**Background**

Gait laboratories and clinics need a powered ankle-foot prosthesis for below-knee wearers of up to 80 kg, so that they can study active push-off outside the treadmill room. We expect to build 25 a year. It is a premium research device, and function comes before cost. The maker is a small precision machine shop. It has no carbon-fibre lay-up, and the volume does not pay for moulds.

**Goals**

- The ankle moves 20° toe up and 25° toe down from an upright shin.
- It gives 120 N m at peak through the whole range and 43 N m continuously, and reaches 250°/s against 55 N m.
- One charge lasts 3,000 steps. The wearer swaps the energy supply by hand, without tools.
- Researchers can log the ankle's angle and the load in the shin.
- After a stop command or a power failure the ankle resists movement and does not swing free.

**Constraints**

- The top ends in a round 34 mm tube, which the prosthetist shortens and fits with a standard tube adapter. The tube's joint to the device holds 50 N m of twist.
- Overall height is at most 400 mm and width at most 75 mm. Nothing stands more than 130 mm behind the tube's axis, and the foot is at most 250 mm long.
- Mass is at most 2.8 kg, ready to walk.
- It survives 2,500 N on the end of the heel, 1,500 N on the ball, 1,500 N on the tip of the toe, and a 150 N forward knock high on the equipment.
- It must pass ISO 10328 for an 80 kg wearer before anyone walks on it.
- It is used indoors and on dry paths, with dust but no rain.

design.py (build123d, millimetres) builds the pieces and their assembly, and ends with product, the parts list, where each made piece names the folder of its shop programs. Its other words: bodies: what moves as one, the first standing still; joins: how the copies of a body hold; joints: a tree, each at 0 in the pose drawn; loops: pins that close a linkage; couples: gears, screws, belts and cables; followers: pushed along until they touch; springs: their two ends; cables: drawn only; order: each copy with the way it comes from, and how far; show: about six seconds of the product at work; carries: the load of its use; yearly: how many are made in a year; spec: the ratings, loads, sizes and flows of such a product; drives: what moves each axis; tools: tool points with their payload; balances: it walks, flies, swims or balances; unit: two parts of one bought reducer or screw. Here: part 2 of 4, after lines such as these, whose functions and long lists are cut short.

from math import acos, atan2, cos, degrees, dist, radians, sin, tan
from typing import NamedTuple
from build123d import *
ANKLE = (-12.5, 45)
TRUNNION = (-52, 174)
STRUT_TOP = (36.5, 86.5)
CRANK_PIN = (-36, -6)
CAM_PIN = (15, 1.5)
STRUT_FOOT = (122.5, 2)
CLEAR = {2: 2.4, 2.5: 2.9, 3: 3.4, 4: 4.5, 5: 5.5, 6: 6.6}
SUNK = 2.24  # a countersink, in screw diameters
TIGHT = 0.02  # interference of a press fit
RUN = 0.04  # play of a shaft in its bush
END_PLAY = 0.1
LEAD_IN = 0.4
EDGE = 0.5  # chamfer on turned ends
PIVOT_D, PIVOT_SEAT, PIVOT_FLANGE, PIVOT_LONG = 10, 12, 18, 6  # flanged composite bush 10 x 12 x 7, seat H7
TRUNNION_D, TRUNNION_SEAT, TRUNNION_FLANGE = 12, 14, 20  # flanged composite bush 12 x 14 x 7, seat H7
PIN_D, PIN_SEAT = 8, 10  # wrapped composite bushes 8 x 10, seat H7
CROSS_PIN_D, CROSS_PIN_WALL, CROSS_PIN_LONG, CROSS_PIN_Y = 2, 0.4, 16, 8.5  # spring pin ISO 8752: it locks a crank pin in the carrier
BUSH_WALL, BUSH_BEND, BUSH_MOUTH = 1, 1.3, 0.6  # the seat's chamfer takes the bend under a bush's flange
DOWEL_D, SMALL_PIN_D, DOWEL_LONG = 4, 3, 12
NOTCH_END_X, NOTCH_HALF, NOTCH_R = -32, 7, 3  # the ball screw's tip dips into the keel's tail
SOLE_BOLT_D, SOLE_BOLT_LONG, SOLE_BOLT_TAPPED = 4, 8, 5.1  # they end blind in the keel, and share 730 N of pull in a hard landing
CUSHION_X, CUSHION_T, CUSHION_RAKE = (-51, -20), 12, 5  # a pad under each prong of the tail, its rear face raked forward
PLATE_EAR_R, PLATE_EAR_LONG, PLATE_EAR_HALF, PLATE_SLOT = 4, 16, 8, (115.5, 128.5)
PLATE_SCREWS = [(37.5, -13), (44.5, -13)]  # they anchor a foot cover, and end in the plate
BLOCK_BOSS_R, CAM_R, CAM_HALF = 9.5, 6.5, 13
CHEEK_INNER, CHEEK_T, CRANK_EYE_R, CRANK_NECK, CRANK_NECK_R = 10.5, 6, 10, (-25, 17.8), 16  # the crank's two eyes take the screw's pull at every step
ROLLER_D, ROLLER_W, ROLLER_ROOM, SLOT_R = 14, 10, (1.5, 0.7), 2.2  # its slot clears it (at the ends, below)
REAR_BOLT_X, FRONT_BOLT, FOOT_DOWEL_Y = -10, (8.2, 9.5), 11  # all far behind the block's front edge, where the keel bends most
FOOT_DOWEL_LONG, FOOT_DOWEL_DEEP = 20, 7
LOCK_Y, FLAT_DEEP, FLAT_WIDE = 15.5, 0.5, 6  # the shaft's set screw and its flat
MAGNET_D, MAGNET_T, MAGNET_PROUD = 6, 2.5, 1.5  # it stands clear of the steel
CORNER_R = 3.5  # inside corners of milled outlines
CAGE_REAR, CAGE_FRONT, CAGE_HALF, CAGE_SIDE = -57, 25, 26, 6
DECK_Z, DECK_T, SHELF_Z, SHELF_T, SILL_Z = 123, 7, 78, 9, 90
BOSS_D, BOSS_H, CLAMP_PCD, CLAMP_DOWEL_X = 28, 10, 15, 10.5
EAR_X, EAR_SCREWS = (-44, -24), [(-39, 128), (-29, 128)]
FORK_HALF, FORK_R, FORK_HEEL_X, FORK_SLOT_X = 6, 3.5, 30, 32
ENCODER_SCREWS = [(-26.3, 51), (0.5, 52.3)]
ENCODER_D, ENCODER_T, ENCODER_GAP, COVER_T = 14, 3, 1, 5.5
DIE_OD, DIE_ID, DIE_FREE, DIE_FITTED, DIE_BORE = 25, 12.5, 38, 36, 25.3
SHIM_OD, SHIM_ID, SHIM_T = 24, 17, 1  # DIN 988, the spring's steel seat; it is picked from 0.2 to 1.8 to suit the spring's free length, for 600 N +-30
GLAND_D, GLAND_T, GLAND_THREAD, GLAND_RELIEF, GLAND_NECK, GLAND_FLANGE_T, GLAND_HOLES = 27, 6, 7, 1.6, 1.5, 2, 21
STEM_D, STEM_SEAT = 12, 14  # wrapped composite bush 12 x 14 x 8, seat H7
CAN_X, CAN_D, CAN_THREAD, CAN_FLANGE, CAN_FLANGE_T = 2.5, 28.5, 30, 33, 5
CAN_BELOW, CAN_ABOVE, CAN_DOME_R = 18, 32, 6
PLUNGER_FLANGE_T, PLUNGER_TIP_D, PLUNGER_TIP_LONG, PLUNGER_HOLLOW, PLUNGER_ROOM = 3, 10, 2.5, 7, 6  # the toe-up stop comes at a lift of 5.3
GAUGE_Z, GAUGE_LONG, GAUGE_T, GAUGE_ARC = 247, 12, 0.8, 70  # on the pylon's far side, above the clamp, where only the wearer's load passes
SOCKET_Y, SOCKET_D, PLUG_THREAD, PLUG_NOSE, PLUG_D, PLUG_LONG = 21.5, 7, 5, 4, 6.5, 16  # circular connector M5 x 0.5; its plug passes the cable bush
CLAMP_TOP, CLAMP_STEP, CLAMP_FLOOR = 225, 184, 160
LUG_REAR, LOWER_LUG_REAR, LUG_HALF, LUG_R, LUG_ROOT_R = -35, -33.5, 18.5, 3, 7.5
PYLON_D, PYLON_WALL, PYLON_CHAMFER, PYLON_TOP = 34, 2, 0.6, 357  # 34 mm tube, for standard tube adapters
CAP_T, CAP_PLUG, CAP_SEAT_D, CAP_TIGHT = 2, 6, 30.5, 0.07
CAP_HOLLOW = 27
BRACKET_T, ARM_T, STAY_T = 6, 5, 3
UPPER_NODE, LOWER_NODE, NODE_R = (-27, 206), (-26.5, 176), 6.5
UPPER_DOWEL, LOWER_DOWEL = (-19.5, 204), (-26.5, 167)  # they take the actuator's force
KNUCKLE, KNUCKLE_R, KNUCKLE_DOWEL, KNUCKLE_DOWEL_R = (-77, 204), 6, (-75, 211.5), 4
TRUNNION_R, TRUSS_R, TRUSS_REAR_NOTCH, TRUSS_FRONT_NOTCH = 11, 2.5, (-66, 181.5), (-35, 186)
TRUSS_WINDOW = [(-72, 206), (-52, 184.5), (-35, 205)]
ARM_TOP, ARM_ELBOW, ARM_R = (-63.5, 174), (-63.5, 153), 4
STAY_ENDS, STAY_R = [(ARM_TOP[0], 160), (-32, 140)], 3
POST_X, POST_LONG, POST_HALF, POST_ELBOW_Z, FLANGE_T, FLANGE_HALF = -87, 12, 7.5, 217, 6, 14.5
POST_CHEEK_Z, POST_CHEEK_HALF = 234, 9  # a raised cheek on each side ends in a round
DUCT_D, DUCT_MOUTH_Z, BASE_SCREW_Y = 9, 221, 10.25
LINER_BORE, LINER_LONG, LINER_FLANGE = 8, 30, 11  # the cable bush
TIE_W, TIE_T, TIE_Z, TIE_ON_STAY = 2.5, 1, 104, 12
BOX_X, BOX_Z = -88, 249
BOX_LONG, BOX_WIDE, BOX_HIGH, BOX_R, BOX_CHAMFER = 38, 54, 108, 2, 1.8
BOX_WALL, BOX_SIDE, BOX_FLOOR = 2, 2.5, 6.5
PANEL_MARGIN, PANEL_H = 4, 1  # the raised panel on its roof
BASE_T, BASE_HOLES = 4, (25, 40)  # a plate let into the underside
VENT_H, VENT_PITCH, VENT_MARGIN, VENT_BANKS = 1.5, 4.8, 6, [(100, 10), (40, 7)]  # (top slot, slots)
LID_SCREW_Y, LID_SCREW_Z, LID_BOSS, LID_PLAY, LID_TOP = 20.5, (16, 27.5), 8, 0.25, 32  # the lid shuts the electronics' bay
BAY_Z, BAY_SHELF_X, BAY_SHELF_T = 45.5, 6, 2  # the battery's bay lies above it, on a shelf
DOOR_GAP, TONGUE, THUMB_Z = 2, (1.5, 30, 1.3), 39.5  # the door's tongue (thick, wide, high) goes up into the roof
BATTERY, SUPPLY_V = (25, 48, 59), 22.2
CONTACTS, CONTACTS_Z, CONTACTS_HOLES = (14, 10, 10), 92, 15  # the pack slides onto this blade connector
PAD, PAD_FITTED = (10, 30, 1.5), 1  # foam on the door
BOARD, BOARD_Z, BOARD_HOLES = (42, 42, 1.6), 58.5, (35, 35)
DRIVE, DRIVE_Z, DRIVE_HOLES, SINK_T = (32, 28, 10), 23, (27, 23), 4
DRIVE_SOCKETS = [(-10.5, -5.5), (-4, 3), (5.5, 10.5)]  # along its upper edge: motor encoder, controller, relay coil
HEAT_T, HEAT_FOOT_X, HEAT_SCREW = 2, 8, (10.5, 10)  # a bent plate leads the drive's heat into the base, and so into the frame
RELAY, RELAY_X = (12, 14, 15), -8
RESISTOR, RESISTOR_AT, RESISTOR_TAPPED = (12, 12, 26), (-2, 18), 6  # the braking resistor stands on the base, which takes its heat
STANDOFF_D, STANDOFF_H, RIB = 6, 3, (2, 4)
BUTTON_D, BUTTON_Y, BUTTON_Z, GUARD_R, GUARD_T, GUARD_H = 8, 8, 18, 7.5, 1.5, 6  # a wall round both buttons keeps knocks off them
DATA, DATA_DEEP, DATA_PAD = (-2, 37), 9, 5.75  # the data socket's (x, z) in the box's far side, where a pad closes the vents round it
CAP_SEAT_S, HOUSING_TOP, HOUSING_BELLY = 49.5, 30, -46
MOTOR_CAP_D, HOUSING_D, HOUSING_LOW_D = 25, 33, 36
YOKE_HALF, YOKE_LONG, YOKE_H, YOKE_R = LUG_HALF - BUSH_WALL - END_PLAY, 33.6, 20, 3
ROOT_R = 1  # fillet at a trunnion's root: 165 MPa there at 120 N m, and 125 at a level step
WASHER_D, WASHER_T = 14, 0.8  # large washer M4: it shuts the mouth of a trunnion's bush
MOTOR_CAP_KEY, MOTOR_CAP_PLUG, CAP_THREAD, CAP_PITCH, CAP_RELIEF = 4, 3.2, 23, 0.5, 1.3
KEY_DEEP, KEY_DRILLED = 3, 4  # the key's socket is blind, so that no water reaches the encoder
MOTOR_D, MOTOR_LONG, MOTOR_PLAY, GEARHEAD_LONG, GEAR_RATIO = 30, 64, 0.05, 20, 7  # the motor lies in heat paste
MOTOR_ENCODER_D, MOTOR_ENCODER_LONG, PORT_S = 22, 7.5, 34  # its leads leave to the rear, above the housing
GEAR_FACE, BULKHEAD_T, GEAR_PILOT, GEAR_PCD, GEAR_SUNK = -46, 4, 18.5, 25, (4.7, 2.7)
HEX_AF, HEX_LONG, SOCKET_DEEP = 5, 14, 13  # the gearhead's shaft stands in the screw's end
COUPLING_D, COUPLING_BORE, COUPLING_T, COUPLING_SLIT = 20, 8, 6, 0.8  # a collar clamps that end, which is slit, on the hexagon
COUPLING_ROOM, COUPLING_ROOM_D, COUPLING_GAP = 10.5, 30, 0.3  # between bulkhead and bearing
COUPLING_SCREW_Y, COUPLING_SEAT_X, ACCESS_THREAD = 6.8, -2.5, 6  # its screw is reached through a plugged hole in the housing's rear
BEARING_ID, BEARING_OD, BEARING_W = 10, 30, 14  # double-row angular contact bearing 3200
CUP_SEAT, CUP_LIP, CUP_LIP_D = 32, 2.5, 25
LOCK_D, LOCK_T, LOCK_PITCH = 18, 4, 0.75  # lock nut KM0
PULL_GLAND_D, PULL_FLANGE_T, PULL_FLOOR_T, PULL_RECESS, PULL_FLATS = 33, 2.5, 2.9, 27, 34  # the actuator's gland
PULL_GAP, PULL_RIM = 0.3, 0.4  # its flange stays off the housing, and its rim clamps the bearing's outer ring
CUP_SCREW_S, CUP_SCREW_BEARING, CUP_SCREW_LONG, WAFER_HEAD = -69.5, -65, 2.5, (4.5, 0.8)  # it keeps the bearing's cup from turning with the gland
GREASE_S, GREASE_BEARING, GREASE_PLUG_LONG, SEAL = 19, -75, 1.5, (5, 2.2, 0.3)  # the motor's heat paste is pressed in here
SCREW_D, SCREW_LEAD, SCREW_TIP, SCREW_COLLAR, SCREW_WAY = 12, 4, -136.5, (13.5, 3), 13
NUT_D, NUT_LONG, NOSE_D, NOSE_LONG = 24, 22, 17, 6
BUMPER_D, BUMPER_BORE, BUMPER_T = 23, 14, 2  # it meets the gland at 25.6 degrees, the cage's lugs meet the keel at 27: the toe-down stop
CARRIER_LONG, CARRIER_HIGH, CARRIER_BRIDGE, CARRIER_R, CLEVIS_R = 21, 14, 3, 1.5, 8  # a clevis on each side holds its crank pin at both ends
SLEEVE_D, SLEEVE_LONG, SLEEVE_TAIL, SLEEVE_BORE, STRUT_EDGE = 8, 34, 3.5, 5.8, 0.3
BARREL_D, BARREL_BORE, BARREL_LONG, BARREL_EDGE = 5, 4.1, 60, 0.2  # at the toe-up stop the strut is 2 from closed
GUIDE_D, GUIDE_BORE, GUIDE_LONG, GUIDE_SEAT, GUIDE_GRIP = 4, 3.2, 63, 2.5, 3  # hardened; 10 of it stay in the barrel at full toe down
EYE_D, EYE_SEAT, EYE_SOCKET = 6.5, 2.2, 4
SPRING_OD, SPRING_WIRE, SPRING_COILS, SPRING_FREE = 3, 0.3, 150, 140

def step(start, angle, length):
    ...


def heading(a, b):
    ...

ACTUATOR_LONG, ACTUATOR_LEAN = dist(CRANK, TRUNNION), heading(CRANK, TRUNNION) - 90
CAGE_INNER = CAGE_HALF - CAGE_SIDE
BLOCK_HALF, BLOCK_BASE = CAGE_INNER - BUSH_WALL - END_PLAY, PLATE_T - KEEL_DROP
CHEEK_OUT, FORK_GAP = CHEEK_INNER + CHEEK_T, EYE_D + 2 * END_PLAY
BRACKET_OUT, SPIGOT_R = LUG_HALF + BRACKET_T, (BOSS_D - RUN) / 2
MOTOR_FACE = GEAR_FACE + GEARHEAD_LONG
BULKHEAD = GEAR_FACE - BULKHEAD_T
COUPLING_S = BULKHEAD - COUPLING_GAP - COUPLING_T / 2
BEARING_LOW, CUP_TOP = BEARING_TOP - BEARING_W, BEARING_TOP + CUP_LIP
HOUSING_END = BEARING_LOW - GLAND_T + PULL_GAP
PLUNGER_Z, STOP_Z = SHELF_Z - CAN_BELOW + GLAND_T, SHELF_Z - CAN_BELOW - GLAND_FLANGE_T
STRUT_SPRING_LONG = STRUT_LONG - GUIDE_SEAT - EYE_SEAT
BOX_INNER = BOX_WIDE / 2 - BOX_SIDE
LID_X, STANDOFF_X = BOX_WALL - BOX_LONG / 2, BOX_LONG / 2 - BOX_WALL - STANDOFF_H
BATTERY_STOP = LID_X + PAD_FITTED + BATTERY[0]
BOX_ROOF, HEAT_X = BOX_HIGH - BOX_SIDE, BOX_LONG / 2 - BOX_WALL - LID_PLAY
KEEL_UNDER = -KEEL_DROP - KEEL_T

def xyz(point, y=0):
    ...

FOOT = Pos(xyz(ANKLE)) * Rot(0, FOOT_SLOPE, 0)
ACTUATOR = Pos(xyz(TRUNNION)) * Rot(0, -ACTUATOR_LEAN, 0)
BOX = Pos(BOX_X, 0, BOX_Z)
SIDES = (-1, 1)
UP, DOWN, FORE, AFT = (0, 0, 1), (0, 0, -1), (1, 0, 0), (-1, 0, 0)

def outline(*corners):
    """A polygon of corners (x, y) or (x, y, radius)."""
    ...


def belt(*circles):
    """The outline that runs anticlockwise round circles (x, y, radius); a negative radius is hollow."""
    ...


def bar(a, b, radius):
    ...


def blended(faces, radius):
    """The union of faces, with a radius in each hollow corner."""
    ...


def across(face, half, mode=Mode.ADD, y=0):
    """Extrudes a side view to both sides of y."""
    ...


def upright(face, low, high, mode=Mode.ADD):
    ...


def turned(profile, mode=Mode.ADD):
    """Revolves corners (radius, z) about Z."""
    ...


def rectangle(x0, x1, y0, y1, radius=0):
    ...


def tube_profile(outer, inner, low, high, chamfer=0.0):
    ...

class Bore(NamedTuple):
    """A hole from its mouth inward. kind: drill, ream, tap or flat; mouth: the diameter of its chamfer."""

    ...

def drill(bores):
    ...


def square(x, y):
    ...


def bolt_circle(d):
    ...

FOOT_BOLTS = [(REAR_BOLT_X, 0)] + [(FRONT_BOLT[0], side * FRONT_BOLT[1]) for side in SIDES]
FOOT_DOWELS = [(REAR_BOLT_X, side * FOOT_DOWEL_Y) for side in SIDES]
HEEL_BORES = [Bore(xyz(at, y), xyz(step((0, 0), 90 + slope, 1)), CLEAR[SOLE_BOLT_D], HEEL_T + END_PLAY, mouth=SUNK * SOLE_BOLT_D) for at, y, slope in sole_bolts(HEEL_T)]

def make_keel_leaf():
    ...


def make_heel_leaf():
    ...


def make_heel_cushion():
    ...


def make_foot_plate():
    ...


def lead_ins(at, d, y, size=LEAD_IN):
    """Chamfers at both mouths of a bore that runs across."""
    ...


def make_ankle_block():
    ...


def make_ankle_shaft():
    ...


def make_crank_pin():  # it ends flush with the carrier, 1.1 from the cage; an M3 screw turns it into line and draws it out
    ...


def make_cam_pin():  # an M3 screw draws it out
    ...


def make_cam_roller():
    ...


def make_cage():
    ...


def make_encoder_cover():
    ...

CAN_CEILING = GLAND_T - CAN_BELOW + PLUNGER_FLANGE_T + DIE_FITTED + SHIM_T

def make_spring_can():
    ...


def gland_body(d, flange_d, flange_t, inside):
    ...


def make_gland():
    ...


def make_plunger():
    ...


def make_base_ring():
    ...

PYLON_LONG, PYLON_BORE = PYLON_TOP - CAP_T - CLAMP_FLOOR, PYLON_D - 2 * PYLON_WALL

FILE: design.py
CAP_SEAT = [(CAP_SEAT_D / 2 + 0.3, PYLON_LONG), (CAP_SEAT_D / 2, PYLON_LONG - 0.3), (CAP_SEAT_D / 2, PYLON_LONG - CAP_PLUG - 1), (PYLON_BORE / 2, PYLON_LONG - CAP_PLUG - 1.5)]


def make_pylon():
    with BuildPart() as pylon:
        turned(tube_profile(PYLON_D, PYLON_BORE, 0, PYLON_LONG)[:-1] + CAP_SEAT)
        chamfer(pylon.edges().filter_by(GeomType.CIRCLE).group_by(Axis.Z)[0].sort_by(SortBy.RADIUS)[-1], PYLON_CHAMFER)
    return pylon.part


def cap_profile(d, plug_d, plug_long):
    plug = plug_d / 2
    return [(0, -plug_long), (plug - LEAD_IN, -plug_long), (plug, LEAD_IN - plug_long), (plug, 0), (d / 2, 0), (d / 2, CAP_T - LEAD_IN), (d / 2 - LEAD_IN, CAP_T), (0, CAP_T)]


PYLON_CAP_PROFILE = cap_profile(PYLON_D, CAP_SEAT_D + CAP_TIGHT, CAP_PLUG)
CAP_BORE = Bore((0, 0, -CAP_PLUG), UP, CAP_HOLLOW, CAP_PLUG, "flat", blind=True)


def make_pylon_cap():
    with BuildPart() as cap:
        turned(PYLON_CAP_PROFILE)
        drill([CAP_BORE])
    return cap.part


# ---- Rear frame: flat pieces lie in their side view ----
def through(thickness, *holes):
    return [Bore((*at, thickness), DOWN, d, thickness, kind) for at, d, kind in holes]


BRACKET_BORES = through(BRACKET_T, (TRUNNION, TRUNNION_SEAT, "ream"), (UPPER_NODE, CLEAR[6], "drill"), (LOWER_NODE, CLEAR[6], "drill"), (KNUCKLE, CLEAR[5], "drill"), (ARM_TOP, 4, "tap"),
                        *[(at, DOWEL_D + TIGHT, "ream") for at in (UPPER_DOWEL, LOWER_DOWEL)], (KNUCKLE_DOWEL, SMALL_PIN_D + TIGHT, "ream"))
BRACKET_BORES += [Bore((*TRUNNION, z), way, TRUNNION_SEAT, BUSH_MOUTH, "chamfer", mouth=TRUNNION_SEAT + 2 * BUSH_MOUTH) for z, way in ((0, UP), (BRACKET_T, DOWN))]
ARM_BORES = through(ARM_T, *[(at, CLEAR[4], "drill") for at in [ARM_TOP, *EAR_SCREWS]], *[(at, CLEAR[3], "drill") for at in STAY_ENDS])
STAY_BORES = through(STAY_T, *[(at, 3, "tap") for at in STAY_ENDS])


def bracket_outline():
    truss = belt((*KNUCKLE, KNUCKLE_R), (*TRUSS_REAR_NOTCH, -TRUSS_R), (*ARM_TOP, ARM_R + 1), (*TRUNNION, TRUNNION_R), (*LOWER_DOWEL, DOWEL_D + 1), (*LOWER_NODE, NODE_R),
                 (*TRUSS_FRONT_NOTCH, -TRUSS_R), (*UPPER_DOWEL, DOWEL_D + 1), (*UPPER_NODE, NODE_R), (*KNUCKLE_DOWEL, KNUCKLE_DOWEL_R))
    return truss - outline(*[(*corner, TRUSS_R) for corner in TRUSS_WINDOW])


def arm_outline():
    heel = (EAR_SCREWS[0][0] - 1, DECK_Z + BOSS_H / 2 + 3)
    foot = belt((*EAR_SCREWS[0], BOSS_H / 2), (*EAR_SCREWS[1], BOSS_H / 2), (*STAY_ENDS[1], STAY_R + 0.5))
    return blended([bar(ARM_TOP, ARM_ELBOW, ARM_R), bar(ARM_ELBOW, heel, ARM_R), foot], 2)


def flat_piece(face, thickness, bores):
    with BuildPart() as piece:
        upright(face, 0, thickness)
        drill(bores)
    return piece.part


def make_actuator_bracket():
    return flat_piece(bracket_outline(), BRACKET_T, BRACKET_BORES)


def make_rear_arm():
    return flat_piece(arm_outline(), ARM_T, ARM_BORES)


def make_arm_stay():
    return flat_piece(bar(*STAY_ENDS, STAY_R), STAY_T, STAY_BORES)


POST_BORES = [
    Bore((POST_X, 0, BOX_Z), DOWN, DUCT_D, BOX_Z - KNUCKLE[1]),
    *[Bore((POST_X, side * BASE_SCREW_Y, BOX_Z), DOWN, 4, FLANGE_T, "tap") for side in SIDES],
    *[Bore(xyz(KNUCKLE, side * LUG_HALF), (0, -side, 0), 5, 7.5, "tap", blind=True) for side in SIDES],
    *[Bore(xyz(KNUCKLE_DOWEL, side * LUG_HALF), (0, -side, 0), SMALL_PIN_D - TIGHT, DOWEL_LONG - BRACKET_T, "ream", blind=True, mouth=SMALL_PIN_D + 2 * LEAD_IN) for side in SIDES],
]


POST_REAR, POST_FRONT = POST_X - POST_LONG / 2, POST_X + POST_LONG / 2
KNUCKLE_CIRCLES = [(*KNUCKLE, KNUCKLE_R), (*KNUCKLE_DOWEL, KNUCKLE_DOWEL_R)]


def post_side():
    return blended([rectangle(POST_REAR, POST_FRONT, POST_ELBOW_Z, BOX_Z), belt((POST_X, POST_ELBOW_Z, POST_LONG / 2), *KNUCKLE_CIRCLES)], CORNER_R + 2)


def post_cheek():
    return post_side() - rectangle(2 * POST_X, 0, POST_CHEEK_Z, BOX_Z) + Pos(POST_X, POST_CHEEK_Z) * Face(Wire.make_circle(POST_LONG / 2))


def post_flange():
    return rectangle(POST_REAR, POST_FRONT, BOX_Z - FLANGE_T, BOX_Z)


def cable_slot():
    return bar((0, DUCT_MOUTH_Z), (0, CLAMP_STEP), DUCT_D / 2 + 0.25)


def make_box_bracket():
    with BuildPart() as bracket:
        across(post_side(), POST_HALF)
        across(post_cheek(), POST_CHEEK_HALF)
        across(belt(*KNUCKLE_CIRCLES), LUG_HALF)
        across(post_flange(), FLANGE_HALF)
        extrude(Plane.YZ.offset(POST_X) * cable_slot(), -POST_X, mode=Mode.SUBTRACT)
        drill(POST_BORES)
    return bracket.part


# ---- Battery box ----
LID_SCREWS = [(side * LID_SCREW_Y, z) for side in SIDES for z in LID_SCREW_Z]
LID_INSERTS = LID_SCREWS + [(0, THUMB_Z)]
BOARD_SCREWS = [(y, z + BOARD_Z) for y, z in square(*BOARD_HOLES)] + [(0, CONTACTS_Z + side * CONTACTS_HOLES / 2) for side in SIDES]
DRIVE_SCREWS = [(y, z + DRIVE_Z) for y, z in square(*DRIVE_HOLES)]
HEAT_SCREWS = [(HEAT_SCREW[0], side * HEAT_SCREW[1]) for side in SIDES]
DUCT_X, RIB_Y = POST_X - BOX_X, (BOX_WIDE / 2 - VENT_MARGIN) / 3
VENT_ROWS = [top - row * VENT_PITCH for top, rows in VENT_BANKS for row in range(rows)]
BASE_BORES = [
    Bore((DUCT_X, 0, BASE_T), DOWN, DUCT_D, BASE_T),
    *[Bore((DUCT_X, side * BASE_SCREW_Y, BASE_T), DOWN, CLEAR[4], BASE_T, mouth=SUNK * 4) for side in SIDES],
    *[Bore((*at, 0), UP, CLEAR[3], BASE_T, mouth=SUNK * 3) for at in [*square(*BASE_HOLES), RESISTOR_AT]],
    *[Bore((*at, BASE_T), DOWN, 2.5, BASE_T, "tap") for at in HEAT_SCREWS],
]


def base_outline(play=LID_PLAY):
    return rectangle(LID_X + play, -LID_X - play, play - BOX_INNER, BOX_INNER - play, BOX_R - play)


def make_box_base():
    return flat_piece(base_outline(), BASE_T, BASE_BORES)


HEAT_HIGH, HEAT_FOOT = DRIVE_Z + DRIVE[1] / 2 - BASE_T, HEAT_X - HEAT_FOOT_X
HEAT_BORES = through(HEAT_T, *[((y, z - BASE_T), 2, "tap") for y, z in DRIVE_SCREWS]) + [Bore((y, 0, HEAT_X - x), (0, 1, 0), CLEAR[2.5], HEAT_T) for x, y in HEAT_SCREWS]


def make_heat_plate():  # it lies on its back, the foot bent up
    with BuildPart() as plate:
        section = outline((0, 0, 2 * HEAT_T), (HEAT_HIGH, 0), (HEAT_HIGH, HEAT_T), (HEAT_T, HEAT_T, HEAT_T), (HEAT_T, HEAT_FOOT), (0, HEAT_FOOT))
        extrude(Plane.YZ * section, DRIVE[0] / 2, both=True)
        drill(HEAT_BORES)
    return plate.part


TONGUE_X = LID_X + EDGE  # its rear face


def make_box():
    front, under_shelf, heat_half = BOX_LONG / 2 - BOX_WALL, BAY_Z - BAY_SHELF_T, DRIVE[0] / 2 + LID_PLAY
    with BuildPart() as box:
        with BuildSketch():
            RectangleRounded(BOX_LONG, BOX_WIDE, BOX_R)
        extrude(amount=BOX_HIGH)
        chamfer(box.edges().group_by(Axis.Z)[-1], BOX_CHAMFER)
        with BuildSketch(Plane.XY.offset(BOX_HIGH)):
            RectangleRounded(BOX_LONG - 2 * PANEL_MARGIN, BOX_WIDE - 2 * PANEL_MARGIN, BOX_R)
        extrude(amount=PANEL_H, taper=45)
        upright(rectangle(-BOX_LONG, front, -BOX_INNER, BOX_INNER), BOX_FLOOR, BOX_ROOF, Mode.SUBTRACT)
        with Locations(*[(0, 0, z) for z in VENT_ROWS]):
            Box(BOX_LONG - 2 * VENT_MARGIN, BOX_WIDE, VENT_H, mode=Mode.SUBTRACT)
            Box(2 * BOX_LONG, BOX_WIDE - 2 * VENT_MARGIN, VENT_H, mode=Mode.SUBTRACT)
        upright(rectangle(LID_X, BAY_SHELF_X, -BOX_INNER, BOX_INNER), under_shelf, BAY_Z)
        upright(rectangle(LID_X, LID_X + LID_BOSS, -LID_BOSS / 2, LID_BOSS / 2), THUMB_Z - LID_BOSS / 2, under_shelf)
        upright(rectangle(DATA[0] - DATA_PAD, DATA[0] + DATA_PAD, BOX_INNER, BOX_WIDE / 2), DATA[1] - DATA_PAD, DATA[1] + DATA_PAD)
        drill([Bore(xyz(DATA, BOX_WIDE / 2), (0, -1, 0), BUTTON_D + 0.3, BOX_SIDE)])
        with Locations(*[Location((front - STANDOFF_H / 2, y, z), (0, 90, 0)) for y, z in BOARD_SCREWS]):
            Cylinder(STANDOFF_D / 2, STANDOFF_H)
        for side in SIDES:
            corner = side * (BOX_INNER - LID_BOSS), side * BOX_INNER
            upright(rectangle(LID_X, LID_X + LID_BOSS, *corner), BOX_FLOOR, LID_TOP)  # corner blocks for the screws of lid and base
            upright(rectangle(front - LID_BOSS, front, *corner), BOX_FLOOR, BOX_FLOOR + LID_BOSS)
            upright(rectangle(BATTERY_STOP, BATTERY_STOP + RIB[0], side * (BOX_INNER - RIB[0]), side * BOX_INNER), BAY_Z, BOX_ROOF)  # the battery's stop
            upright(rectangle(front - RIB[0], front, side * RIB_Y - RIB[1] / 2, side * RIB_Y + RIB[1] / 2), BAY_Z, BOX_ROOF)  # ties the slats together
        groove = rectangle(TONGUE_X - LID_PLAY, TONGUE_X + TONGUE[0] + LID_PLAY, -TONGUE[1] / 2 - LID_PLAY, TONGUE[1] / 2 + LID_PLAY)
        upright(groove, BOX_ROOF, BOX_ROOF + TONGUE[2] + LID_PLAY, Mode.SUBTRACT)
        upright(base_outline(play=0), 0, BASE_T, Mode.SUBTRACT)
        upright(rectangle(HEAT_FOOT_X - LID_PLAY, front, -heat_half, heat_half), BASE_T, BOX_FLOOR, Mode.SUBTRACT)
        with Locations((*RESISTOR_AT, BASE_T)):
            Box(RESISTOR[0] + 2 * EDGE, RESISTOR[1] + 2 * EDGE, 2 * (BOX_FLOOR - BASE_T), mode=Mode.SUBTRACT)
        drill([Bore((LID_X, y, z), FORE, 4, 5.5, "flat", blind=True) for y, z in LID_INSERTS])
        drill([Bore((STANDOFF_X, y, z), FORE, 3, 4, "flat", blind=True) for y, z in BOARD_SCREWS])
        drill([Bore((*at, BASE_T), UP, 4, 7.5, "flat", blind=True) for at in square(*BASE_HOLES)])
        drill([Bore((DUCT_X, 0, BOX_FLOOR), DOWN, DUCT_D, BOX_FLOOR, mouth=DUCT_D + 1), Bore((DUCT_X, 0, BASE_T), UP, LINER_FLANGE + 0.5, BUSH_WALL + END_PLAY, "flat", blind=True)])
    return box.part


LID_HALF, BUTTONS = BOX_INNER - LID_PLAY, [(side * BUTTON_Y, BUTTON_Z) for side in SIDES]


def make_box_lid():
    with BuildPart() as lid:
        upright(rectangle(-LID_HALF, LID_HALF, BOX_FLOOR + LID_PLAY, LID_TOP, 1), 0, BOX_WALL)
        upright(bar(*BUTTONS, GUARD_R + GUARD_T) - bar(*BUTTONS, GUARD_R), BOX_WALL, BOX_WALL + GUARD_H)
        drill(through(BOX_WALL, *[(at, CLEAR[3], "drill") for at in LID_SCREWS], *[(at, BUTTON_D + 0.3, "drill") for at in BUTTONS]))
    return lid.part


def make_battery_door():
    top, inner = BOX_ROOF - LID_PLAY, LID_X - TONGUE_X - TONGUE[0]
    with BuildPart() as door:
        upright(rectangle(-LID_HALF, LID_HALF, LID_TOP + DOOR_GAP, top, 1), 0, BOX_WALL)
        with Locations(*[(side * 2 * RIB_Y, z, 0) for side in SIDES for z in VENT_ROWS if z > BAY_Z]):
            Box(2 * RIB_Y, VENT_H, 3 * BOX_WALL, mode=Mode.SUBTRACT)
        upright(rectangle(-TONGUE[1] / 2, TONGUE[1] / 2, top - BOX_WALL, top), inner, 0)
        upright(rectangle(-TONGUE[1] / 2, TONGUE[1] / 2, top, BOX_ROOF + TONGUE[2]), inner, inner + TONGUE[0])
        drill(through(BOX_WALL, ((0, THUMB_Z), CLEAR[3], "drill")))
    return door.part


BOARD_HOLE_D = 2.2


def make_controller_board():
    with BuildPart() as board:
        with BuildSketch():
            Rectangle(*BOARD[:2])
            with GridLocations(*BOARD_HOLES, 2, 2):
                Circle(BOARD_HOLE_D / 2, mode=Mode.SUBTRACT)
        extrude(amount=BOARD[2])
    return board.part


# ---- Actuator ----
MOTOR_BORE = MOTOR_D + MOTOR_PLAY
HOUSING_OUTSIDE = [(HOUSING_D / 2 - EDGE, HOUSING_TOP), (HOUSING_D / 2, HOUSING_TOP - EDGE), (HOUSING_D / 2, HOUSING_BELLY), (HOUSING_LOW_D / 2, HOUSING_BELLY), (HOUSING_LOW_D / 2, HOUSING_END)]
HOUSING_LOWER_BORE = [(PULL_GLAND_D / 2, HOUSING_END), (PULL_GLAND_D / 2, HOUSING_END + GLAND_THREAD), (CUP_SEAT / 2, HOUSING_END + GLAND_THREAD), (CUP_SEAT / 2, CUP_TOP),
                      (COUPLING_ROOM_D / 2, CUP_TOP), (COUPLING_ROOM_D / 2, BULKHEAD), (GEAR_PILOT / 2, BULKHEAD)]
HOUSING_UPPER_BORE = [(GEAR_PILOT / 2, GEAR_FACE), (MOTOR_BORE / 2, GEAR_FACE), (MOTOR_BORE / 2, HOUSING_TOP - LEAD_IN), (MOTOR_BORE / 2 + LEAD_IN, HOUSING_TOP)]
GEAR_SCREWS = bolt_circle(GEAR_PCD)
STUB_D, STUB_END = TRUNNION_D - RUN, BRACKET_OUT + END_PLAY
STUB_PROFILE = [(0, YOKE_HALF), (STUB_D / 2 + 2 * ROOT_R, YOKE_HALF), (STUB_D / 2, YOKE_HALF, ROOT_R), (STUB_D / 2, STUB_END - LEAD_IN), (STUB_D / 2 - LEAD_IN, STUB_END), (0, STUB_END)]
HOUSING_BORES = [
    *[Bore((*at, BULKHEAD), UP, *GEAR_SUNK, "flat", blind=True) for at in GEAR_SCREWS],
    *[Bore((*at, BULKHEAD), UP, CLEAR[2.5], BULKHEAD_T, "flat") for at in GEAR_SCREWS],
    *[Bore((0, side * STUB_END, 0), (0, -side, 0), 4, 6.1, "tap", blind=True) for side in SIDES],
]


def radial(d, s, bearing):
    """A hole's mouth on diameter d, and its way in."""
    return (*step((0, 0), bearing, d / 2), s), (*step((0, 0), bearing, -1), 0)


CUP_SCREW_HOLE = Bore(*radial(HOUSING_LOW_D, CUP_SCREW_S, CUP_SCREW_BEARING), 2, (HOUSING_LOW_D - CUP_SEAT) / 2 + END_PLAY, "tap")
GREASE_HOLE = Bore(*radial(HOUSING_D, GREASE_S, GREASE_BEARING), 2, (HOUSING_D - MOTOR_BORE) / 2 + END_PLAY, "tap")
ACCESS_HOLE = Bore((-HOUSING_LOW_D / 2, COUPLING_SCREW_Y, COUPLING_S), FORE, ACCESS_THREAD, 7, "tap")
SIDE_HOLES = [CUP_SCREW_HOLE, GREASE_HOLE, ACCESS_HOLE]


def make_actuator_housing():
    with BuildPart() as housing:
        upright(rectangle(-YOKE_LONG / 2, YOKE_LONG / 2, -YOKE_HALF, YOKE_HALF, YOKE_R), -YOKE_H / 2, YOKE_H / 2)
        for side in SIDES:  # trunnions
            revolve(outline(*[(r, side * y, *radius) for r, y, *radius in STUB_PROFILE]), Axis.Y)
        turned(HOUSING_OUTSIDE + [(0, HOUSING_END), (0, HOUSING_TOP)])
        turned(HOUSING_LOWER_BORE + HOUSING_UPPER_BORE + [(0, HOUSING_TOP), (0, HOUSING_END)], Mode.SUBTRACT)
        drill(HOUSING_BORES + SIDE_HOLES)
    return housing.part


SHROUD_LONG, SHROUD_BORE = CAP_SEAT_S - MOTOR_FACE - MOTOR_LONG, MOTOR_ENCODER_D + END_PLAY
CAP_CORE, CAP_THREAD_END = CAP_THREAD - CAP_PITCH, SHROUD_LONG - MOTOR_CAP_PLUG - 2 * CAP_PITCH
SHROUD_INSIDE = [(CAP_THREAD / 2, SHROUD_LONG), (CAP_THREAD / 2, CAP_THREAD_END), (CAP_CORE / 2, CAP_THREAD_END), (CAP_CORE / 2, CAP_THREAD_END - 1.5), (SHROUD_BORE / 2, CAP_THREAD_END - 2), (SHROUD_BORE / 2, 0)]


def make_encoder_shroud():  # it stands on the motor's rear end, and takes the cap
    with BuildPart() as shroud:
        turned([(MOTOR_CAP_D / 2, 0), (MOTOR_CAP_D / 2, SHROUD_LONG), *SHROUD_INSIDE])
    return shroud.part


MOTOR_CAP_PROFILE = cap_profile(MOTOR_CAP_D, CAP_THREAD, MOTOR_CAP_PLUG)
CAP_NECK_D = CAP_THREAD - 2 * CAP_PITCH
KEY_BORE = Bore((0, 0, CAP_T), DOWN, MOTOR_CAP_KEY, KEY_DRILLED, "flat", blind=True)  # deeper than the hexagon, for the broach's chips


def make_motor_cap():
    with BuildPart() as cap:
        turned(MOTOR_CAP_PROFILE)
        turned(tube_profile(MOTOR_CAP_D, CAP_NECK_D, -CAP_RELIEF, 0), Mode.SUBTRACT)
        drill([KEY_BORE])
        with BuildSketch(Plane.XY.offset(CAP_T)):
            RegularPolygon((MOTOR_CAP_KEY + RUN) / 2, 6, major_radius=False)
        extrude(amount=-KEY_DEEP, mode=Mode.SUBTRACT)
    return cap.part


CUP_D, CUP_LONG, CUP_BORE = CUP_SEAT - RUN, CUP_LIP + BEARING_W - 0.2, BEARING_OD - TIGHT / 2
CUP_INSIDE = [(CUP_BORE / 2 + 0.3, -CUP_LONG), (CUP_BORE / 2, 0.3 - CUP_LONG), (CUP_BORE / 2, -CUP_LIP), (CUP_LIP_D / 2, -CUP_LIP), (CUP_LIP_D / 2, 0)]
CUP_HOLE = Bore(*radial(CUP_D, CUP_SCREW_S - CUP_TOP, CUP_SCREW_BEARING), CLEAR[2], (CUP_D - CUP_BORE) / 2 + END_PLAY)


def make_bearing_cup():  # its lip lies against the housing's step, and takes the heel strike
    with BuildPart() as cup:
        turned(tube_profile(CUP_D, 0, -CUP_LONG, 0, STRUT_EDGE)[1:-1] + CUP_INSIDE[::-1])
        drill([CUP_HOLE])
    return cup.part


PULL_GLAND_SIZES = (PULL_GLAND_D, HOUSING_LOW_D, PULL_FLANGE_T)
PULL_GLAND_INSIDE = [(PULL_RECESS / 2, -PULL_FLANGE_T), (PULL_RECESS / 2, GLAND_T - PULL_FLOOR_T), (BUMPER_BORE / 2, GLAND_T - PULL_FLOOR_T), (BUMPER_BORE / 2, GLAND_T)]
PULL_RELIEF = Bore((0, 0, GLAND_T), DOWN, CUP_LIP_D, PULL_RIM, "flat", blind=True)  # clears the bearing's inner ring


def make_actuator_gland():  # the ball nut enters its recess at full toe down
    with BuildPart() as gland:
        add(gland_body(*PULL_GLAND_SIZES, PULL_GLAND_INSIDE))
        drill([PULL_RELIEF])
        for side in SIDES:  # flats for a spanner
            upright(rectangle(side * PULL_FLATS / 2, side * PULL_FLATS, -PULL_FLATS, PULL_FLATS), -PULL_FLANGE_T, 0, Mode.SUBTRACT)
    return gland.part


CLEVIS_FLOOR = CARRIER_HIGH - CARRIER_BRIDGE
CARRIER_BORES = [
    Bore((0, 0, CARRIER_HIGH), DOWN, SCREW_WAY, CARRIER_HIGH + CLEVIS_R),
    Bore((0, 0, CARRIER_HIGH), DOWN, NOSE_D, NOSE_LONG + 1.5, "tap", blind=True, fine=True),
    Bore((0, -BLOCK_HALF, 0), (0, 1, 0), PIN_D, 2 * BLOCK_HALF, "ream"),
    *lead_ins((0, 0), PIN_D, BLOCK_HALF, STRUT_EDGE),
    *[Bore((-CARRIER_LONG / 2, side * CROSS_PIN_Y, 0), FORE, CROSS_PIN_D, CARRIER_LONG) for side in SIDES],
]


def carrier_side():
    x = CARRIER_LONG / 2 - CARRIER_R
    return belt((0, 0, CLEVIS_R), (x, CLEVIS_R, CARRIER_R), (CARRIER_LONG / 2, CARRIER_HIGH, 0), (-CARRIER_LONG / 2, CARRIER_HIGH, 0), (-x, CLEVIS_R, CARRIER_R))


def clevis_gap(side):
    return rectangle(-2 * CARRIER_LONG, 2 * CARRIER_LONG, side * (CHEEK_INNER - END_PLAY), side * (CHEEK_OUT + END_PLAY))


def make_nut_carrier():
    with BuildPart() as carrier:
        across(carrier_side(), BLOCK_HALF)
        for side in SIDES:
            upright(clevis_gap(side), -CLEVIS_R, CLEVIS_FLOOR, Mode.SUBTRACT)
        drill(CARRIER_BORES)
    return carrier.part


def make_nut_bumper():
    return tube(BUMPER_D, BUMPER_BORE, BUMPER_T)

# ---- Strut: the barrel slides on the guide, which stands in the sleeve ----
SLEEVE_BORES = [
    Bore((0, 0, SLEEVE_LONG), DOWN, SLEEVE_BORE, SLEEVE_LONG - GUIDE_SEAT - GUIDE_GRIP, "flat", blind=True, mouth=SLEEVE_BORE + 2 * STRUT_EDGE),  # the barrel comes back in at each step
    Bore((0, 0, SLEEVE_LONG), DOWN, GUIDE_D + 0.05, SLEEVE_LONG - GUIDE_SEAT, "flat", blind=True),
    Bore((0, SLEEVE_D / 2, 0), (0, -1, 0), SMALL_PIN_D + 0.03, SLEEVE_D, "ream"),
]


def make_strut_sleeve():
    with BuildPart() as sleeve:
        turned(tube_profile(SLEEVE_D, 0, -SLEEVE_TAIL, SLEEVE_LONG, STRUT_EDGE))
        drill(SLEEVE_BORES)
    return sleeve.part


def tube(outer, inner, long, chamfer=0.0):
    with BuildPart() as piece:
        turned(tube_profile(outer, inner, 0, long, chamfer))
    return piece.part


def make_strut_barrel():
    return tube(BARREL_D, BARREL_BORE, BARREL_LONG, BARREL_EDGE)


def make_strut_guide():
    return tube(GUIDE_D, GUIDE_BORE, GUIDE_LONG, BARREL_EDGE)


def make_strut_spring():
    return tube(SPRING_OD, SPRING_OD - 2 * SPRING_WIRE, STRUT_SPRING_LONG)


EYE_MOUTH = -EYE_SEAT - EYE_SOCKET
EYE_PROFILE = [(0, EYE_MOUTH), (EYE_D / 2, EYE_MOUTH), (EYE_D / 2, EYE_D / 2, 2), (0, EYE_D / 2)]
EYE_BORES = [Bore((0, 0, EYE_MOUTH), UP, BARREL_D + 0.05, EYE_SOCKET, "flat", blind=True), Bore((0, EYE_D / 2, 0), (0, -1, 0), SMALL_PIN_D + 0.03, EYE_D, "ream")]


def make_strut_eye():
    with BuildPart() as eye:
        turned(EYE_PROFILE)
        drill(EYE_BORES)
    return eye.part


# ---- Bought parts, to their catalogue sizes ----
def revolved(profile):
    with BuildPart() as piece:
        turned(profile)
    return piece.part


def screw(standard, d, long):
    """Origin where the head bears; the shank points down."""
    key = {2: 1.5, 2.5: 2, 3: 2.5, 4: 3, 5: 4, 6: 5}[d] if standard == "ISO4762" else {4: 2, 6: 3}[d] if standard == "ISO4026" else {3: 2, 4: 2.5, 5: 3, 6: 4}[d]
    cap, dome = {2: 3.8, 2.5: 4.5, 3: 5.5, 4: 7, 5: 8.5, 6: 10}[d] / 2, 0.95 * d
    head, top = {
        "ISO4762": ([(d / 2, 0), (cap, 0), (cap, d, d / 10)], d),
        "ISO7380": ([(d / 2, 0), (dome, 0), (dome, 0.08 * d), (0.72 * d, 0.55 * d, 0.7 * d)], 0.55 * d),
        "ISO10642": ([(d / 2, -0.62 * d), (1.12 * d, 0)], 0),
        "ISO4026": ([(d / 2, 0)], 0),
    }[standard]
    with BuildPart() as piece:
        turned([(0, -long), (0.38 * d, -long), (d / 2, 0.12 * d - long), *head, (0, top)])
        with BuildSketch(Plane.XY.offset(top)):
            RegularPolygon(key / 2, 6, major_radius=False)
        extrude(amount=-0.45 * d, mode=Mode.SUBTRACT)
    return piece.part


def dowel(d, long):
    return tube(d, 0, long, d / 10)


def bush(bore, seat, flange, long):
    return revolved([(bore / 2, -long), (seat / 2 - 0.2, -long), (seat / 2, 0.6 - long), (seat / 2, 0), (flange / 2, 0), (flange / 2, BUSH_WALL), (bore / 2, BUSH_WALL, BUSH_BEND)])


def wrapped_bush(bore, seat, long):
    return tube(seat, bore, long, 0.3)


def make_cross_pin():
    with BuildPart() as pin:
        with Locations((0, 0, -CROSS_PIN_LONG / 2)):
            Cylinder(CROSS_PIN_D / 2, CROSS_PIN_LONG)
            chamfer(pin.edges().filter_by(GeomType.CIRCLE), 0.45, CROSS_PIN_WALL / 2)
            Cylinder(CROSS_PIN_D / 2 - CROSS_PIN_WALL, CROSS_PIN_LONG, mode=Mode.SUBTRACT)
        with Locations((0, -CROSS_PIN_D / 2, -CROSS_PIN_LONG / 2)):
            Box(0.24, CROSS_PIN_D, CROSS_PIN_LONG, mode=Mode.SUBTRACT)
    return pin.part


MOTOR_SHAFT, MOTOR_NOSE, ROTOR_D, SUN_D, SUN_W, PLANET_CARRIER_D, GEAR_TAPPED = 4, 26, 14, 6, 6, 24.5, 5.5
GROMMET_END, GROMMET = 16.5, (8.5, 6)


def make_motor_stator():  # with its encoder on the rear end, and a thermistor
    shaft, top = MOTOR_SHAFT / 2 + 0.02, MOTOR_LONG + MOTOR_ENCODER_LONG
    with BuildPart() as stator:
        turned([(shaft, -3), (MOTOR_NOSE / 2, -3), (MOTOR_NOSE / 2, 0), (MOTOR_D / 2, 0), (MOTOR_D / 2, MOTOR_LONG, EDGE), (MOTOR_ENCODER_D / 2, MOTOR_LONG), (MOTOR_ENCODER_D / 2, top, EDGE), (shaft, top),
                (shaft, MOTOR_LONG - 8), (ROTOR_D / 2 + 0.4, MOTOR_LONG - 8), (ROTOR_D / 2 + 0.4, 4), (shaft, 4)])
        with BuildSketch(Plane.YZ.offset(-GROMMET_END)), Locations((0, PORT_S - MOTOR_FACE)):  # its leads' grommet
            RectangleRounded(*GROMMET, 1.5)
        extrude(amount=GROMMET_END - ROTOR_D / 2 - 1)
    return stator.part


def make_motor_rotor():
    shaft, top = MOTOR_SHAFT / 2, MOTOR_LONG + MOTOR_ENCODER_LONG
    return revolved([(0, -3.5 - SUN_W), (shaft, -3.5 - SUN_W), (shaft, 4.1), (ROTOR_D / 2, 4.1), (ROTOR_D / 2, MOTOR_LONG - 8.1), (shaft, MOTOR_LONG - 8.1), (shaft, top), (0, top)])


def make_gearhead_case():
    with BuildPart() as case:
        turned([(4.02, -1), ((GEAR_PILOT - RUN) / 2, -1, LEAD_IN), ((GEAR_PILOT - RUN) / 2, 0), (MOTOR_D / 2, 0, EDGE), (MOTOR_D / 2, GEARHEAD_LONG), (MOTOR_NOSE / 2, GEARHEAD_LONG),
                (MOTOR_NOSE / 2, GEARHEAD_LONG - 3), (PLANET_CARRIER_D / 2 + 0.25, GEARHEAD_LONG - 3), (PLANET_CARRIER_D / 2 + 0.25, 7), (4.02, 7)])
        drill([Bore((*at, 0), UP, 2.5, GEAR_TAPPED, "flat", blind=True) for at in GEAR_SCREWS])
    return case.part


def make_gearhead_output():  # planet carrier and hexagon shaft, its tip chamfered
    with BuildPart() as output:
        with BuildSketch():
            RegularPolygon(HEX_AF / 2, 6, major_radius=False)
        extrude(amount=-HEX_LONG)
        turned([(HEX_AF / 2 - EDGE, -HEX_LONG), (HEX_AF, -HEX_LONG), (HEX_AF, HEX_AF / 2 + EDGE - HEX_LONG)], Mode.SUBTRACT)
        turned([(0, -1.2), (4, -1.2), (4, 7.1), (PLANET_CARRIER_D / 2, 7.1), (PLANET_CARRIER_D / 2, GEARHEAD_LONG - 3.1), (SUN_D / 2 + 0.1, GEARHEAD_LONG - 3.1), (SUN_D / 2 + 0.1, 10), (0, 10)])
    return output.part


SCREW_SEAT, SCREW_TOP = BEARING_W + LOCK_T + END_PLAY, GEAR_FACE - 1.8 - BEARING_LOW


def make_ball_screw():  # origin at the bearing's shoulder; ordered with its end machined
    tip, (collar_d, collar_long) = SCREW_TIP - BEARING_LOW, SCREW_COLLAR
    with BuildPart() as spindle:
        turned([(0, tip), (SCREW_D / 2 - EDGE, tip), (SCREW_D / 2, tip + EDGE), (SCREW_D / 2, -collar_long), (collar_d / 2, -collar_long), (collar_d / 2, 0), (BEARING_ID / 2, 0),
                (BEARING_ID / 2, SCREW_SEAT - EDGE), (BEARING_ID / 2 - EDGE, SCREW_SEAT), (COUPLING_BORE / 2, SCREW_SEAT), (COUPLING_BORE / 2, SCREW_TOP - STRUT_EDGE), (COUPLING_BORE / 2 - STRUT_EDGE, SCREW_TOP), (0, SCREW_TOP)])
        with BuildSketch(Plane.XY.offset(SCREW_TOP)):
            RegularPolygon(HEX_AF / 2, 6, major_radius=False)
        extrude(amount=-SOCKET_DEEP, mode=Mode.SUBTRACT)
        drill([Bore((0, 0, SCREW_TOP), DOWN, HEX_AF - EDGE, 1, "chamfer", mouth=HEX_AF + 2 * EDGE)])
        upright(rectangle(-COUPLING_SLIT / 2, COUPLING_SLIT / 2, -SCREW_D, SCREW_D), SCREW_SEAT, SCREW_TOP, Mode.SUBTRACT)
    return spindle.part


COUPLING_THREAD = Bore((COUPLING_SLIT / 2, COUPLING_SCREW_Y, 0), FORE, 2.5, COUPLING_D / 2 - 1, "tap")


def make_coupling_collar():  # drawn tightened
    with BuildPart() as collar:
        turned(tube_profile(COUPLING_D, COUPLING_BORE, -COUPLING_T / 2, COUPLING_T / 2, STRUT_EDGE))
        upright(rectangle(-COUPLING_SLIT / 2, COUPLING_SLIT / 2, 0, COUPLING_D), -COUPLING_T, COUPLING_T, Mode.SUBTRACT)
        seat = (COUPLING_SEAT_X, COUPLING_SCREW_Y, 0)
        drill([COUPLING_THREAD, Bore(seat, FORE, CLEAR[2.5], -COUPLING_SEAT_X, "flat"), Bore(seat, AFT, GEAR_SUNK[0], COUPLING_D / 2, "flat")])
    return collar.part


def make_lock_nut():  # its narrow face bears on the inner ring
    with BuildPart() as nut:
        turned([(BEARING_ID / 2, 0), (SCREW_COLLAR[0] / 2, 0), (LOCK_D / 2, 1.3), (LOCK_D / 2, LOCK_T), (BEARING_ID / 2, LOCK_T)])
        with PolarLocations(LOCK_D / 2, 4):
            Box(4, 3, 3 * LOCK_T, mode=Mode.SUBTRACT)
    return nut.part


def make_ball_nut():  # with wipers and a threaded nose
    return revolved([(SCREW_D / 2, -NOSE_LONG), (NOSE_D / 2, -NOSE_LONG), (NOSE_D / 2, 0), (NUT_D / 2, 0), (NUT_D / 2, NUT_LONG - 0.3), (NUT_D / 2 - 0.3, NUT_LONG), (SCREW_D / 2, NUT_LONG)])


def make_battery():
    deep, wide, high = BATTERY
    with BuildPart() as pack:
        upright(rectangle(0, deep, -wide / 2, wide / 2, 1), 0, high)
        upright(rectangle(0, TONGUE[0], -wide, wide), high - 2 * DOOR_GAP - EDGE, high, Mode.SUBTRACT)  # clears the door's tongue
        upright(rectangle(-0.6, 0, -8, 8), 0, 15)  # pull tab, folded up
        with Locations((BATTERY_STOP - LID_X - PAD_FITTED, 0, CONTACTS_Z - BAY_Z)):  # socket
            Box(2 * (BATTERY_STOP - STANDOFF_X + CONTACTS[2] + LID_PLAY), CONTACTS[0] + 2 * LID_PLAY, CONTACTS[1] + 2 * LID_PLAY, mode=Mode.SUBTRACT)
    return pack.part


def make_battery_contacts():  # four shrouded blades: plus, minus, and the pair that works the pack's switch
    with BuildPart() as contacts:
        upright(rectangle(-CONTACTS[0] / 2, CONTACTS[0] / 2, -CONTACTS_HOLES / 2 - 3, CONTACTS_HOLES / 2 + 3, 1), 0, BOARD[2])
        upright(rectangle(-CONTACTS[0] / 2, CONTACTS[0] / 2, -CONTACTS[1] / 2, CONTACTS[1] / 2), 0, CONTACTS[2])
        chamfer(contacts.edges().group_by(Axis.Z)[-1], 1)
        drill(through(BOARD[2], *[((0, side * CONTACTS_HOLES / 2), BOARD_HOLE_D, "drill") for side in SIDES]))
    return contacts.part


def make_servo_drive():
    with BuildPart() as drive:
        upright(rectangle(-DRIVE[0] / 2, DRIVE[0] / 2, -DRIVE[1] / 2, DRIVE[1] / 2, 1), 0, SINK_T)  # heat sink and power stage
        upright(rectangle(1 - DRIVE[0] / 2, DRIVE[0] / 2 - 1, 6 - DRIVE[1] / 2, DRIVE[1] / 2 - 6, 1), SINK_T, DRIVE[2])  # with the terminals of battery, motor and stop button
        for left, right in DRIVE_SOCKETS:
            upright(rectangle(left, right, DRIVE[1] / 2 - 5, DRIVE[1] / 2), SINK_T, DRIVE[2])
        drill(through(SINK_T, *[(at, BOARD_HOLE_D, "drill") for at in square(*DRIVE_HOLES)]))
    return drive.part


def make_phase_relay():
    with BuildPart() as relay:
        upright(rectangle(0, RELAY[0], 0, RELAY[1], EDGE), 0, RELAY[2])
    return relay.part


RESISTOR_THREAD = Bore((0, 0, 0), UP, 3, RESISTOR_TAPPED, "tap", blind=True)


def make_braking_resistor():
    with BuildPart() as resistor:
        with BuildSketch():
            RectangleRounded(*RESISTOR[:2], EDGE)
        extrude(amount=RESISTOR[2])
        drill([RESISTOR_THREAD])
    return resistor.part


def make_pylon_gauge():  # a half bridge near each end of a potted foil, and its socket
    inner = (PYLON_D + RUN) / 2
    with BuildPart() as gauge:
        revolve(Rot(0, 0, 90 - GAUGE_ARC / 2) * Plane.XZ.location * rectangle(inner, inner + GAUGE_T, 0, GAUGE_LONG), Axis.Z, GAUGE_ARC)
        upright(belt((-SOCKET_D / 2, inner + GAUGE_T / 4, 0), (SOCKET_D / 2, inner + GAUGE_T / 4, 0), (0, SOCKET_Y, SOCKET_D / 2)), 0, GAUGE_LONG)
        drill([Bore((0, SOCKET_Y, 0), UP, PLUG_THREAD, PLUG_NOSE + EDGE, "flat", blind=True)])
    return gauge.part


def make_gauge_plug():
    return revolved([(0, -PLUG_LONG), (LEAD_D, -PLUG_LONG), (PLUG_D / 2, PLUG_NOSE - PLUG_LONG), (PLUG_D / 2, 0, STRUT_EDGE), (PLUG_THREAD / 2, 0), (PLUG_THREAD / 2, PLUG_NOSE, STRUT_EDGE), (0, PLUG_NOSE)])


def make_thumb_screw():  # DIN 464 M3 x 6
    with BuildPart() as piece:
        turned([(0, -6), (1.2, -6), (1.5, -5.7), (1.5, 0), (3, 0), (3, 5), (6, 5, 0.3), (6, 7.5, 0.3), (0, 7.5)])
        with Locations((0, 0, 6.25)), PolarLocations(6, 34):
            Box(0.6, 0.6, 2.5, rotation=(0, 0, 45), mode=Mode.SUBTRACT)
    return piece.part


def wafer_screw(long):  # M2
    head_d, head_t = WAFER_HEAD
    with BuildPart() as piece:
        turned([(0, -long), (0.8, -long), (1, 0.2 - long), (1, 0), (head_d / 2, 0), (head_d / 2, head_t, 0.4), (0, head_t)])
        with BuildSketch(Plane.XY.offset(head_t)):
            RegularPolygon(1.3 / 2, 6, major_radius=False)
        extrude(amount=-1, mode=Mode.SUBTRACT)
    return piece.part


def make_battery_pad():
    with BuildPart() as pad:
        Box(*PAD, align=(Align.CENTER, Align.CENTER, Align.MAX))
    return pad.part


LINER_D, LEAD_D = DUCT_D - END_PLAY, 2


def make_cable_bush():
    return revolved([(LINER_BORE / 2, -LINER_LONG), (LINER_D / 2, -LINER_LONG), (LINER_D / 2, 0), (LINER_FLANGE / 2, 0), (LINER_FLANGE / 2, BUSH_WALL), (LINER_BORE / 2, BUSH_WALL, 0.8)])


def cable_tie(long, wide, lead):  # drawn closed round a bar's section and a lead that lies at its side
    corners = [(0, 0), (long, 0), (long, wide), (0, wide)]
    with BuildPart() as tie:
        upright(belt(*[(*at, TIE_T) for at in corners], (-LEAD_D / 2, lead, LEAD_D / 2 + TIE_T)), -TIE_W / 2, TIE_W / 2)
        upright(rectangle(long, long + 3, wide / 2 - 2, wide / 2 + 2, 0.5), -2, 2)  # the ratchet head
        upright(belt(*[(*at, 0) for at in corners], (-LEAD_D / 2, lead, LEAD_D / 2)), -TIE_W, TIE_W, Mode.SUBTRACT)
    return tie.part


def make_data_socket():  # drawn with its dust cap on
    return revolved([(0, -DATA_DEEP), (BUTTON_D / 2, -DATA_DEEP), (BUTTON_D / 2, 0), (5.5, 0), (5.5, 1.5), (5, 1.5), (5, 6.5, 0.5), (0, 6.5)])


def button(cap_d, cap_h):
    return revolved([(0, -11), (BUTTON_D / 2, -11), (BUTTON_D / 2, 0), (5, 0), (5, 1), (3, 1), (3, 2), (cap_d / 2, 2), (cap_d / 2, 2 + cap_h, 1), (0, 2 + cap_h)])


def facing(at, way):
    """A place whose z axis points along way."""
    return Plane(at, z_dir=way).location


def outward(point, side, y):
    return facing(xyz(point, side * y), (0, side, 0))


def side_plate(side, inner, thickness):
    return Plane.XZ.offset(inner if side < 0 else -inner - thickness).location


def in_box(x, y, z):
    """On a plane across the box, facing its lid."""
    return BOX * Plane((x, y, z), x_dir=(0, -1, 0), z_dir=AFT).location


STAY_WAY = heading(*STAY_ENDS)
POST_TIE = Pos(CAGE_REAR, CAGE_INNER, TIE_Z)
STAY_TIE = Plane(xyz(step(step(STAY_ENDS[0], STAY_WAY, TIE_ON_STAY), STAY_WAY + 90, STAY_R), BRACKET_OUT - STAY_T), x_dir=(0, 1, 0), z_dir=xyz(step((0, 0), STAY_WAY, -1))).location


def along(s):
    return ACTUATOR * Pos(0, 0, s)


if __name__ == "__main__":
    pivot_bush, crank_bush = bush(PIVOT_D, PIVOT_SEAT, PIVOT_FLANGE, PIVOT_LONG), wrapped_bush(PIN_D, PIN_SEAT, CHEEK_T)
    trunnion_bush, cross_pin = bush(TRUNNION_D, TRUNNION_SEAT, TRUNNION_FLANGE, PIVOT_LONG), make_cross_pin()
    cushion, crank_pin, washer = make_heel_cushion(), make_crank_pin(), tube(WASHER_D, 4.3, WASHER_T)
    bracket, arm, stay = make_actuator_bracket(), make_rear_arm(), make_arm_stay()
    small_insert, insert, long_insert = [revolved(tube_profile(d + 1, d, -long, 0)) for d, long in ((2, 3), (3, 4), (3, 6))]
    panel_nut = tube(11, BUTTON_D, 2, 0.3)
    can, carrier, roller = Pos(CAN_X, 0, 0), along(-ACTUATOR_LONG), FOOT * outward(CAM_PIN, 1, -ROLLER_W / 2)
    grease = ACTUATOR * facing(GREASE_HOLE.at, -Vector(GREASE_HOLE.way))
    assembly = Compound(children=[
        FOOT * make_keel_leaf(),  # Keel leaf-1
        Location() * make_heel_leaf(),  # Heel leaf-1
        *[side_plate(side, NOTCH_HALF, CUSHION_T) * cushion for side in SIDES],  # Heel cushion
        FOOT * make_foot_plate(),  # Foot plate-1
        FOOT * make_ankle_block(),  # Ankle block-1
        FOOT * Rot(-90, 0, 0) * make_ankle_shaft(),  # Ankle shaft-1
        FOOT * facing((0, CAGE_HALF - MAGNET_T, 0), (0, 1, 0)) * tube(MAGNET_D, 0, MAGNET_T, 0.3),  # Encoder magnet-1
        FOOT * facing((PIVOT_D / 2 - FLAT_DEEP + 5, LOCK_Y, 0), FORE) * screw("ISO4026", 4, 5),  # Shaft set screw-1
        FOOT * outward(CAM_PIN, 1, -CAM_HALF) * make_cam_pin(),  # Cam pin-1
        roller * make_cam_roller(),  # Cam roller-1
        roller * wrapped_bush(PIN_D, PIN_SEAT, ROLLER_W),  # Roller bush-1
        *[FOOT * outward(CRANK_PIN, side, CHEEK_INNER) * crank_bush for side in SIDES],  # Crank bush
        *[FOOT * Pos(x, y, BLOCK_BASE + FOOT_DOWEL_DEEP - FOOT_DOWEL_LONG) * dowel(DOWEL_D, FOOT_DOWEL_LONG) for x, y in FOOT_DOWELS],  # Foot dowel
        FOOT * facing((REAR_BOLT_X, 0, KEEL_UNDER), DOWN) * screw("ISO7380", 6, 25),  # Rear foot screw-1
        *[FOOT * facing((x, y, KEEL_UNDER), DOWN) * screw("ISO7380", 6, 22) for x, y in FOOT_BOLTS[1:]],  # Foot screw
        *[FOOT * Pos(x, y, BLOCK_BASE) * screw("ISO7380", 3, 4) for x, y in PLATE_SCREWS],  # Plate screw
        *[facing(bore.at, -Vector(bore.way)) * screw("ISO10642", SOLE_BOLT_D, SOLE_BOLT_LONG) for bore in HEEL_BORES],  # Sole screw
        FOOT * outward(STRUT_FOOT, 1, -PLATE_EAR_HALF) * dowel(SMALL_PIN_D, 2 * PLATE_EAR_HALF),  # Lower strut pin-1
        Location() * make_cage(),  # Cage-1
        *[facing(xyz(ANKLE, side * CAGE_INNER), (0, -side, 0)) * pivot_bush for side in SIDES],  # Ankle bush
        side_plate(1, CAGE_HALF, COVER_T) * make_encoder_cover(),  # Encoder cover-1
        outward(ANKLE, 1, CAGE_HALF + ENCODER_GAP) * tube(ENCODER_D, 0, ENCODER_T),  # Ankle encoder-1
        *[outward(at, 1, CAGE_HALF + COVER_T) * screw("ISO4762", 2.5, 10) for at in ENCODER_SCREWS],  # Cover screw
        outward(STRUT_TOP, 1, -FORK_HALF) * dowel(SMALL_PIN_D, 2 * FORK_HALF),  # Upper strut pin-1
        can * Pos(0, 0, SHELF_Z) * make_spring_can(),  # Spring can-1
        can * Pos(0, 0, SHELF_Z - CAN_BELOW) * make_gland(),  # Gland-1
        can * Pos(0, 0, STOP_Z) * wrapped_bush(STEM_D, STEM_SEAT, GLAND_FLANGE_T + GLAND_T),  # Plunger bush-1
        can * Pos(0, 0, PLUNGER_Z) * make_plunger(),  # Plunger-1
        can * Pos(0, 0, PLUNGER_Z + PLUNGER_FLANGE_T) * tube(DIE_OD, DIE_ID, DIE_FITTED),  # Parallel spring-1
        can * Pos(0, 0, SHELF_Z + CAN_CEILING - SHIM_T) * tube(SHIM_OD, SHIM_ID, SHIM_T),  # Spring shim-1
        Pos(0, 0, DECK_Z) * make_base_ring(),  # Base ring-1
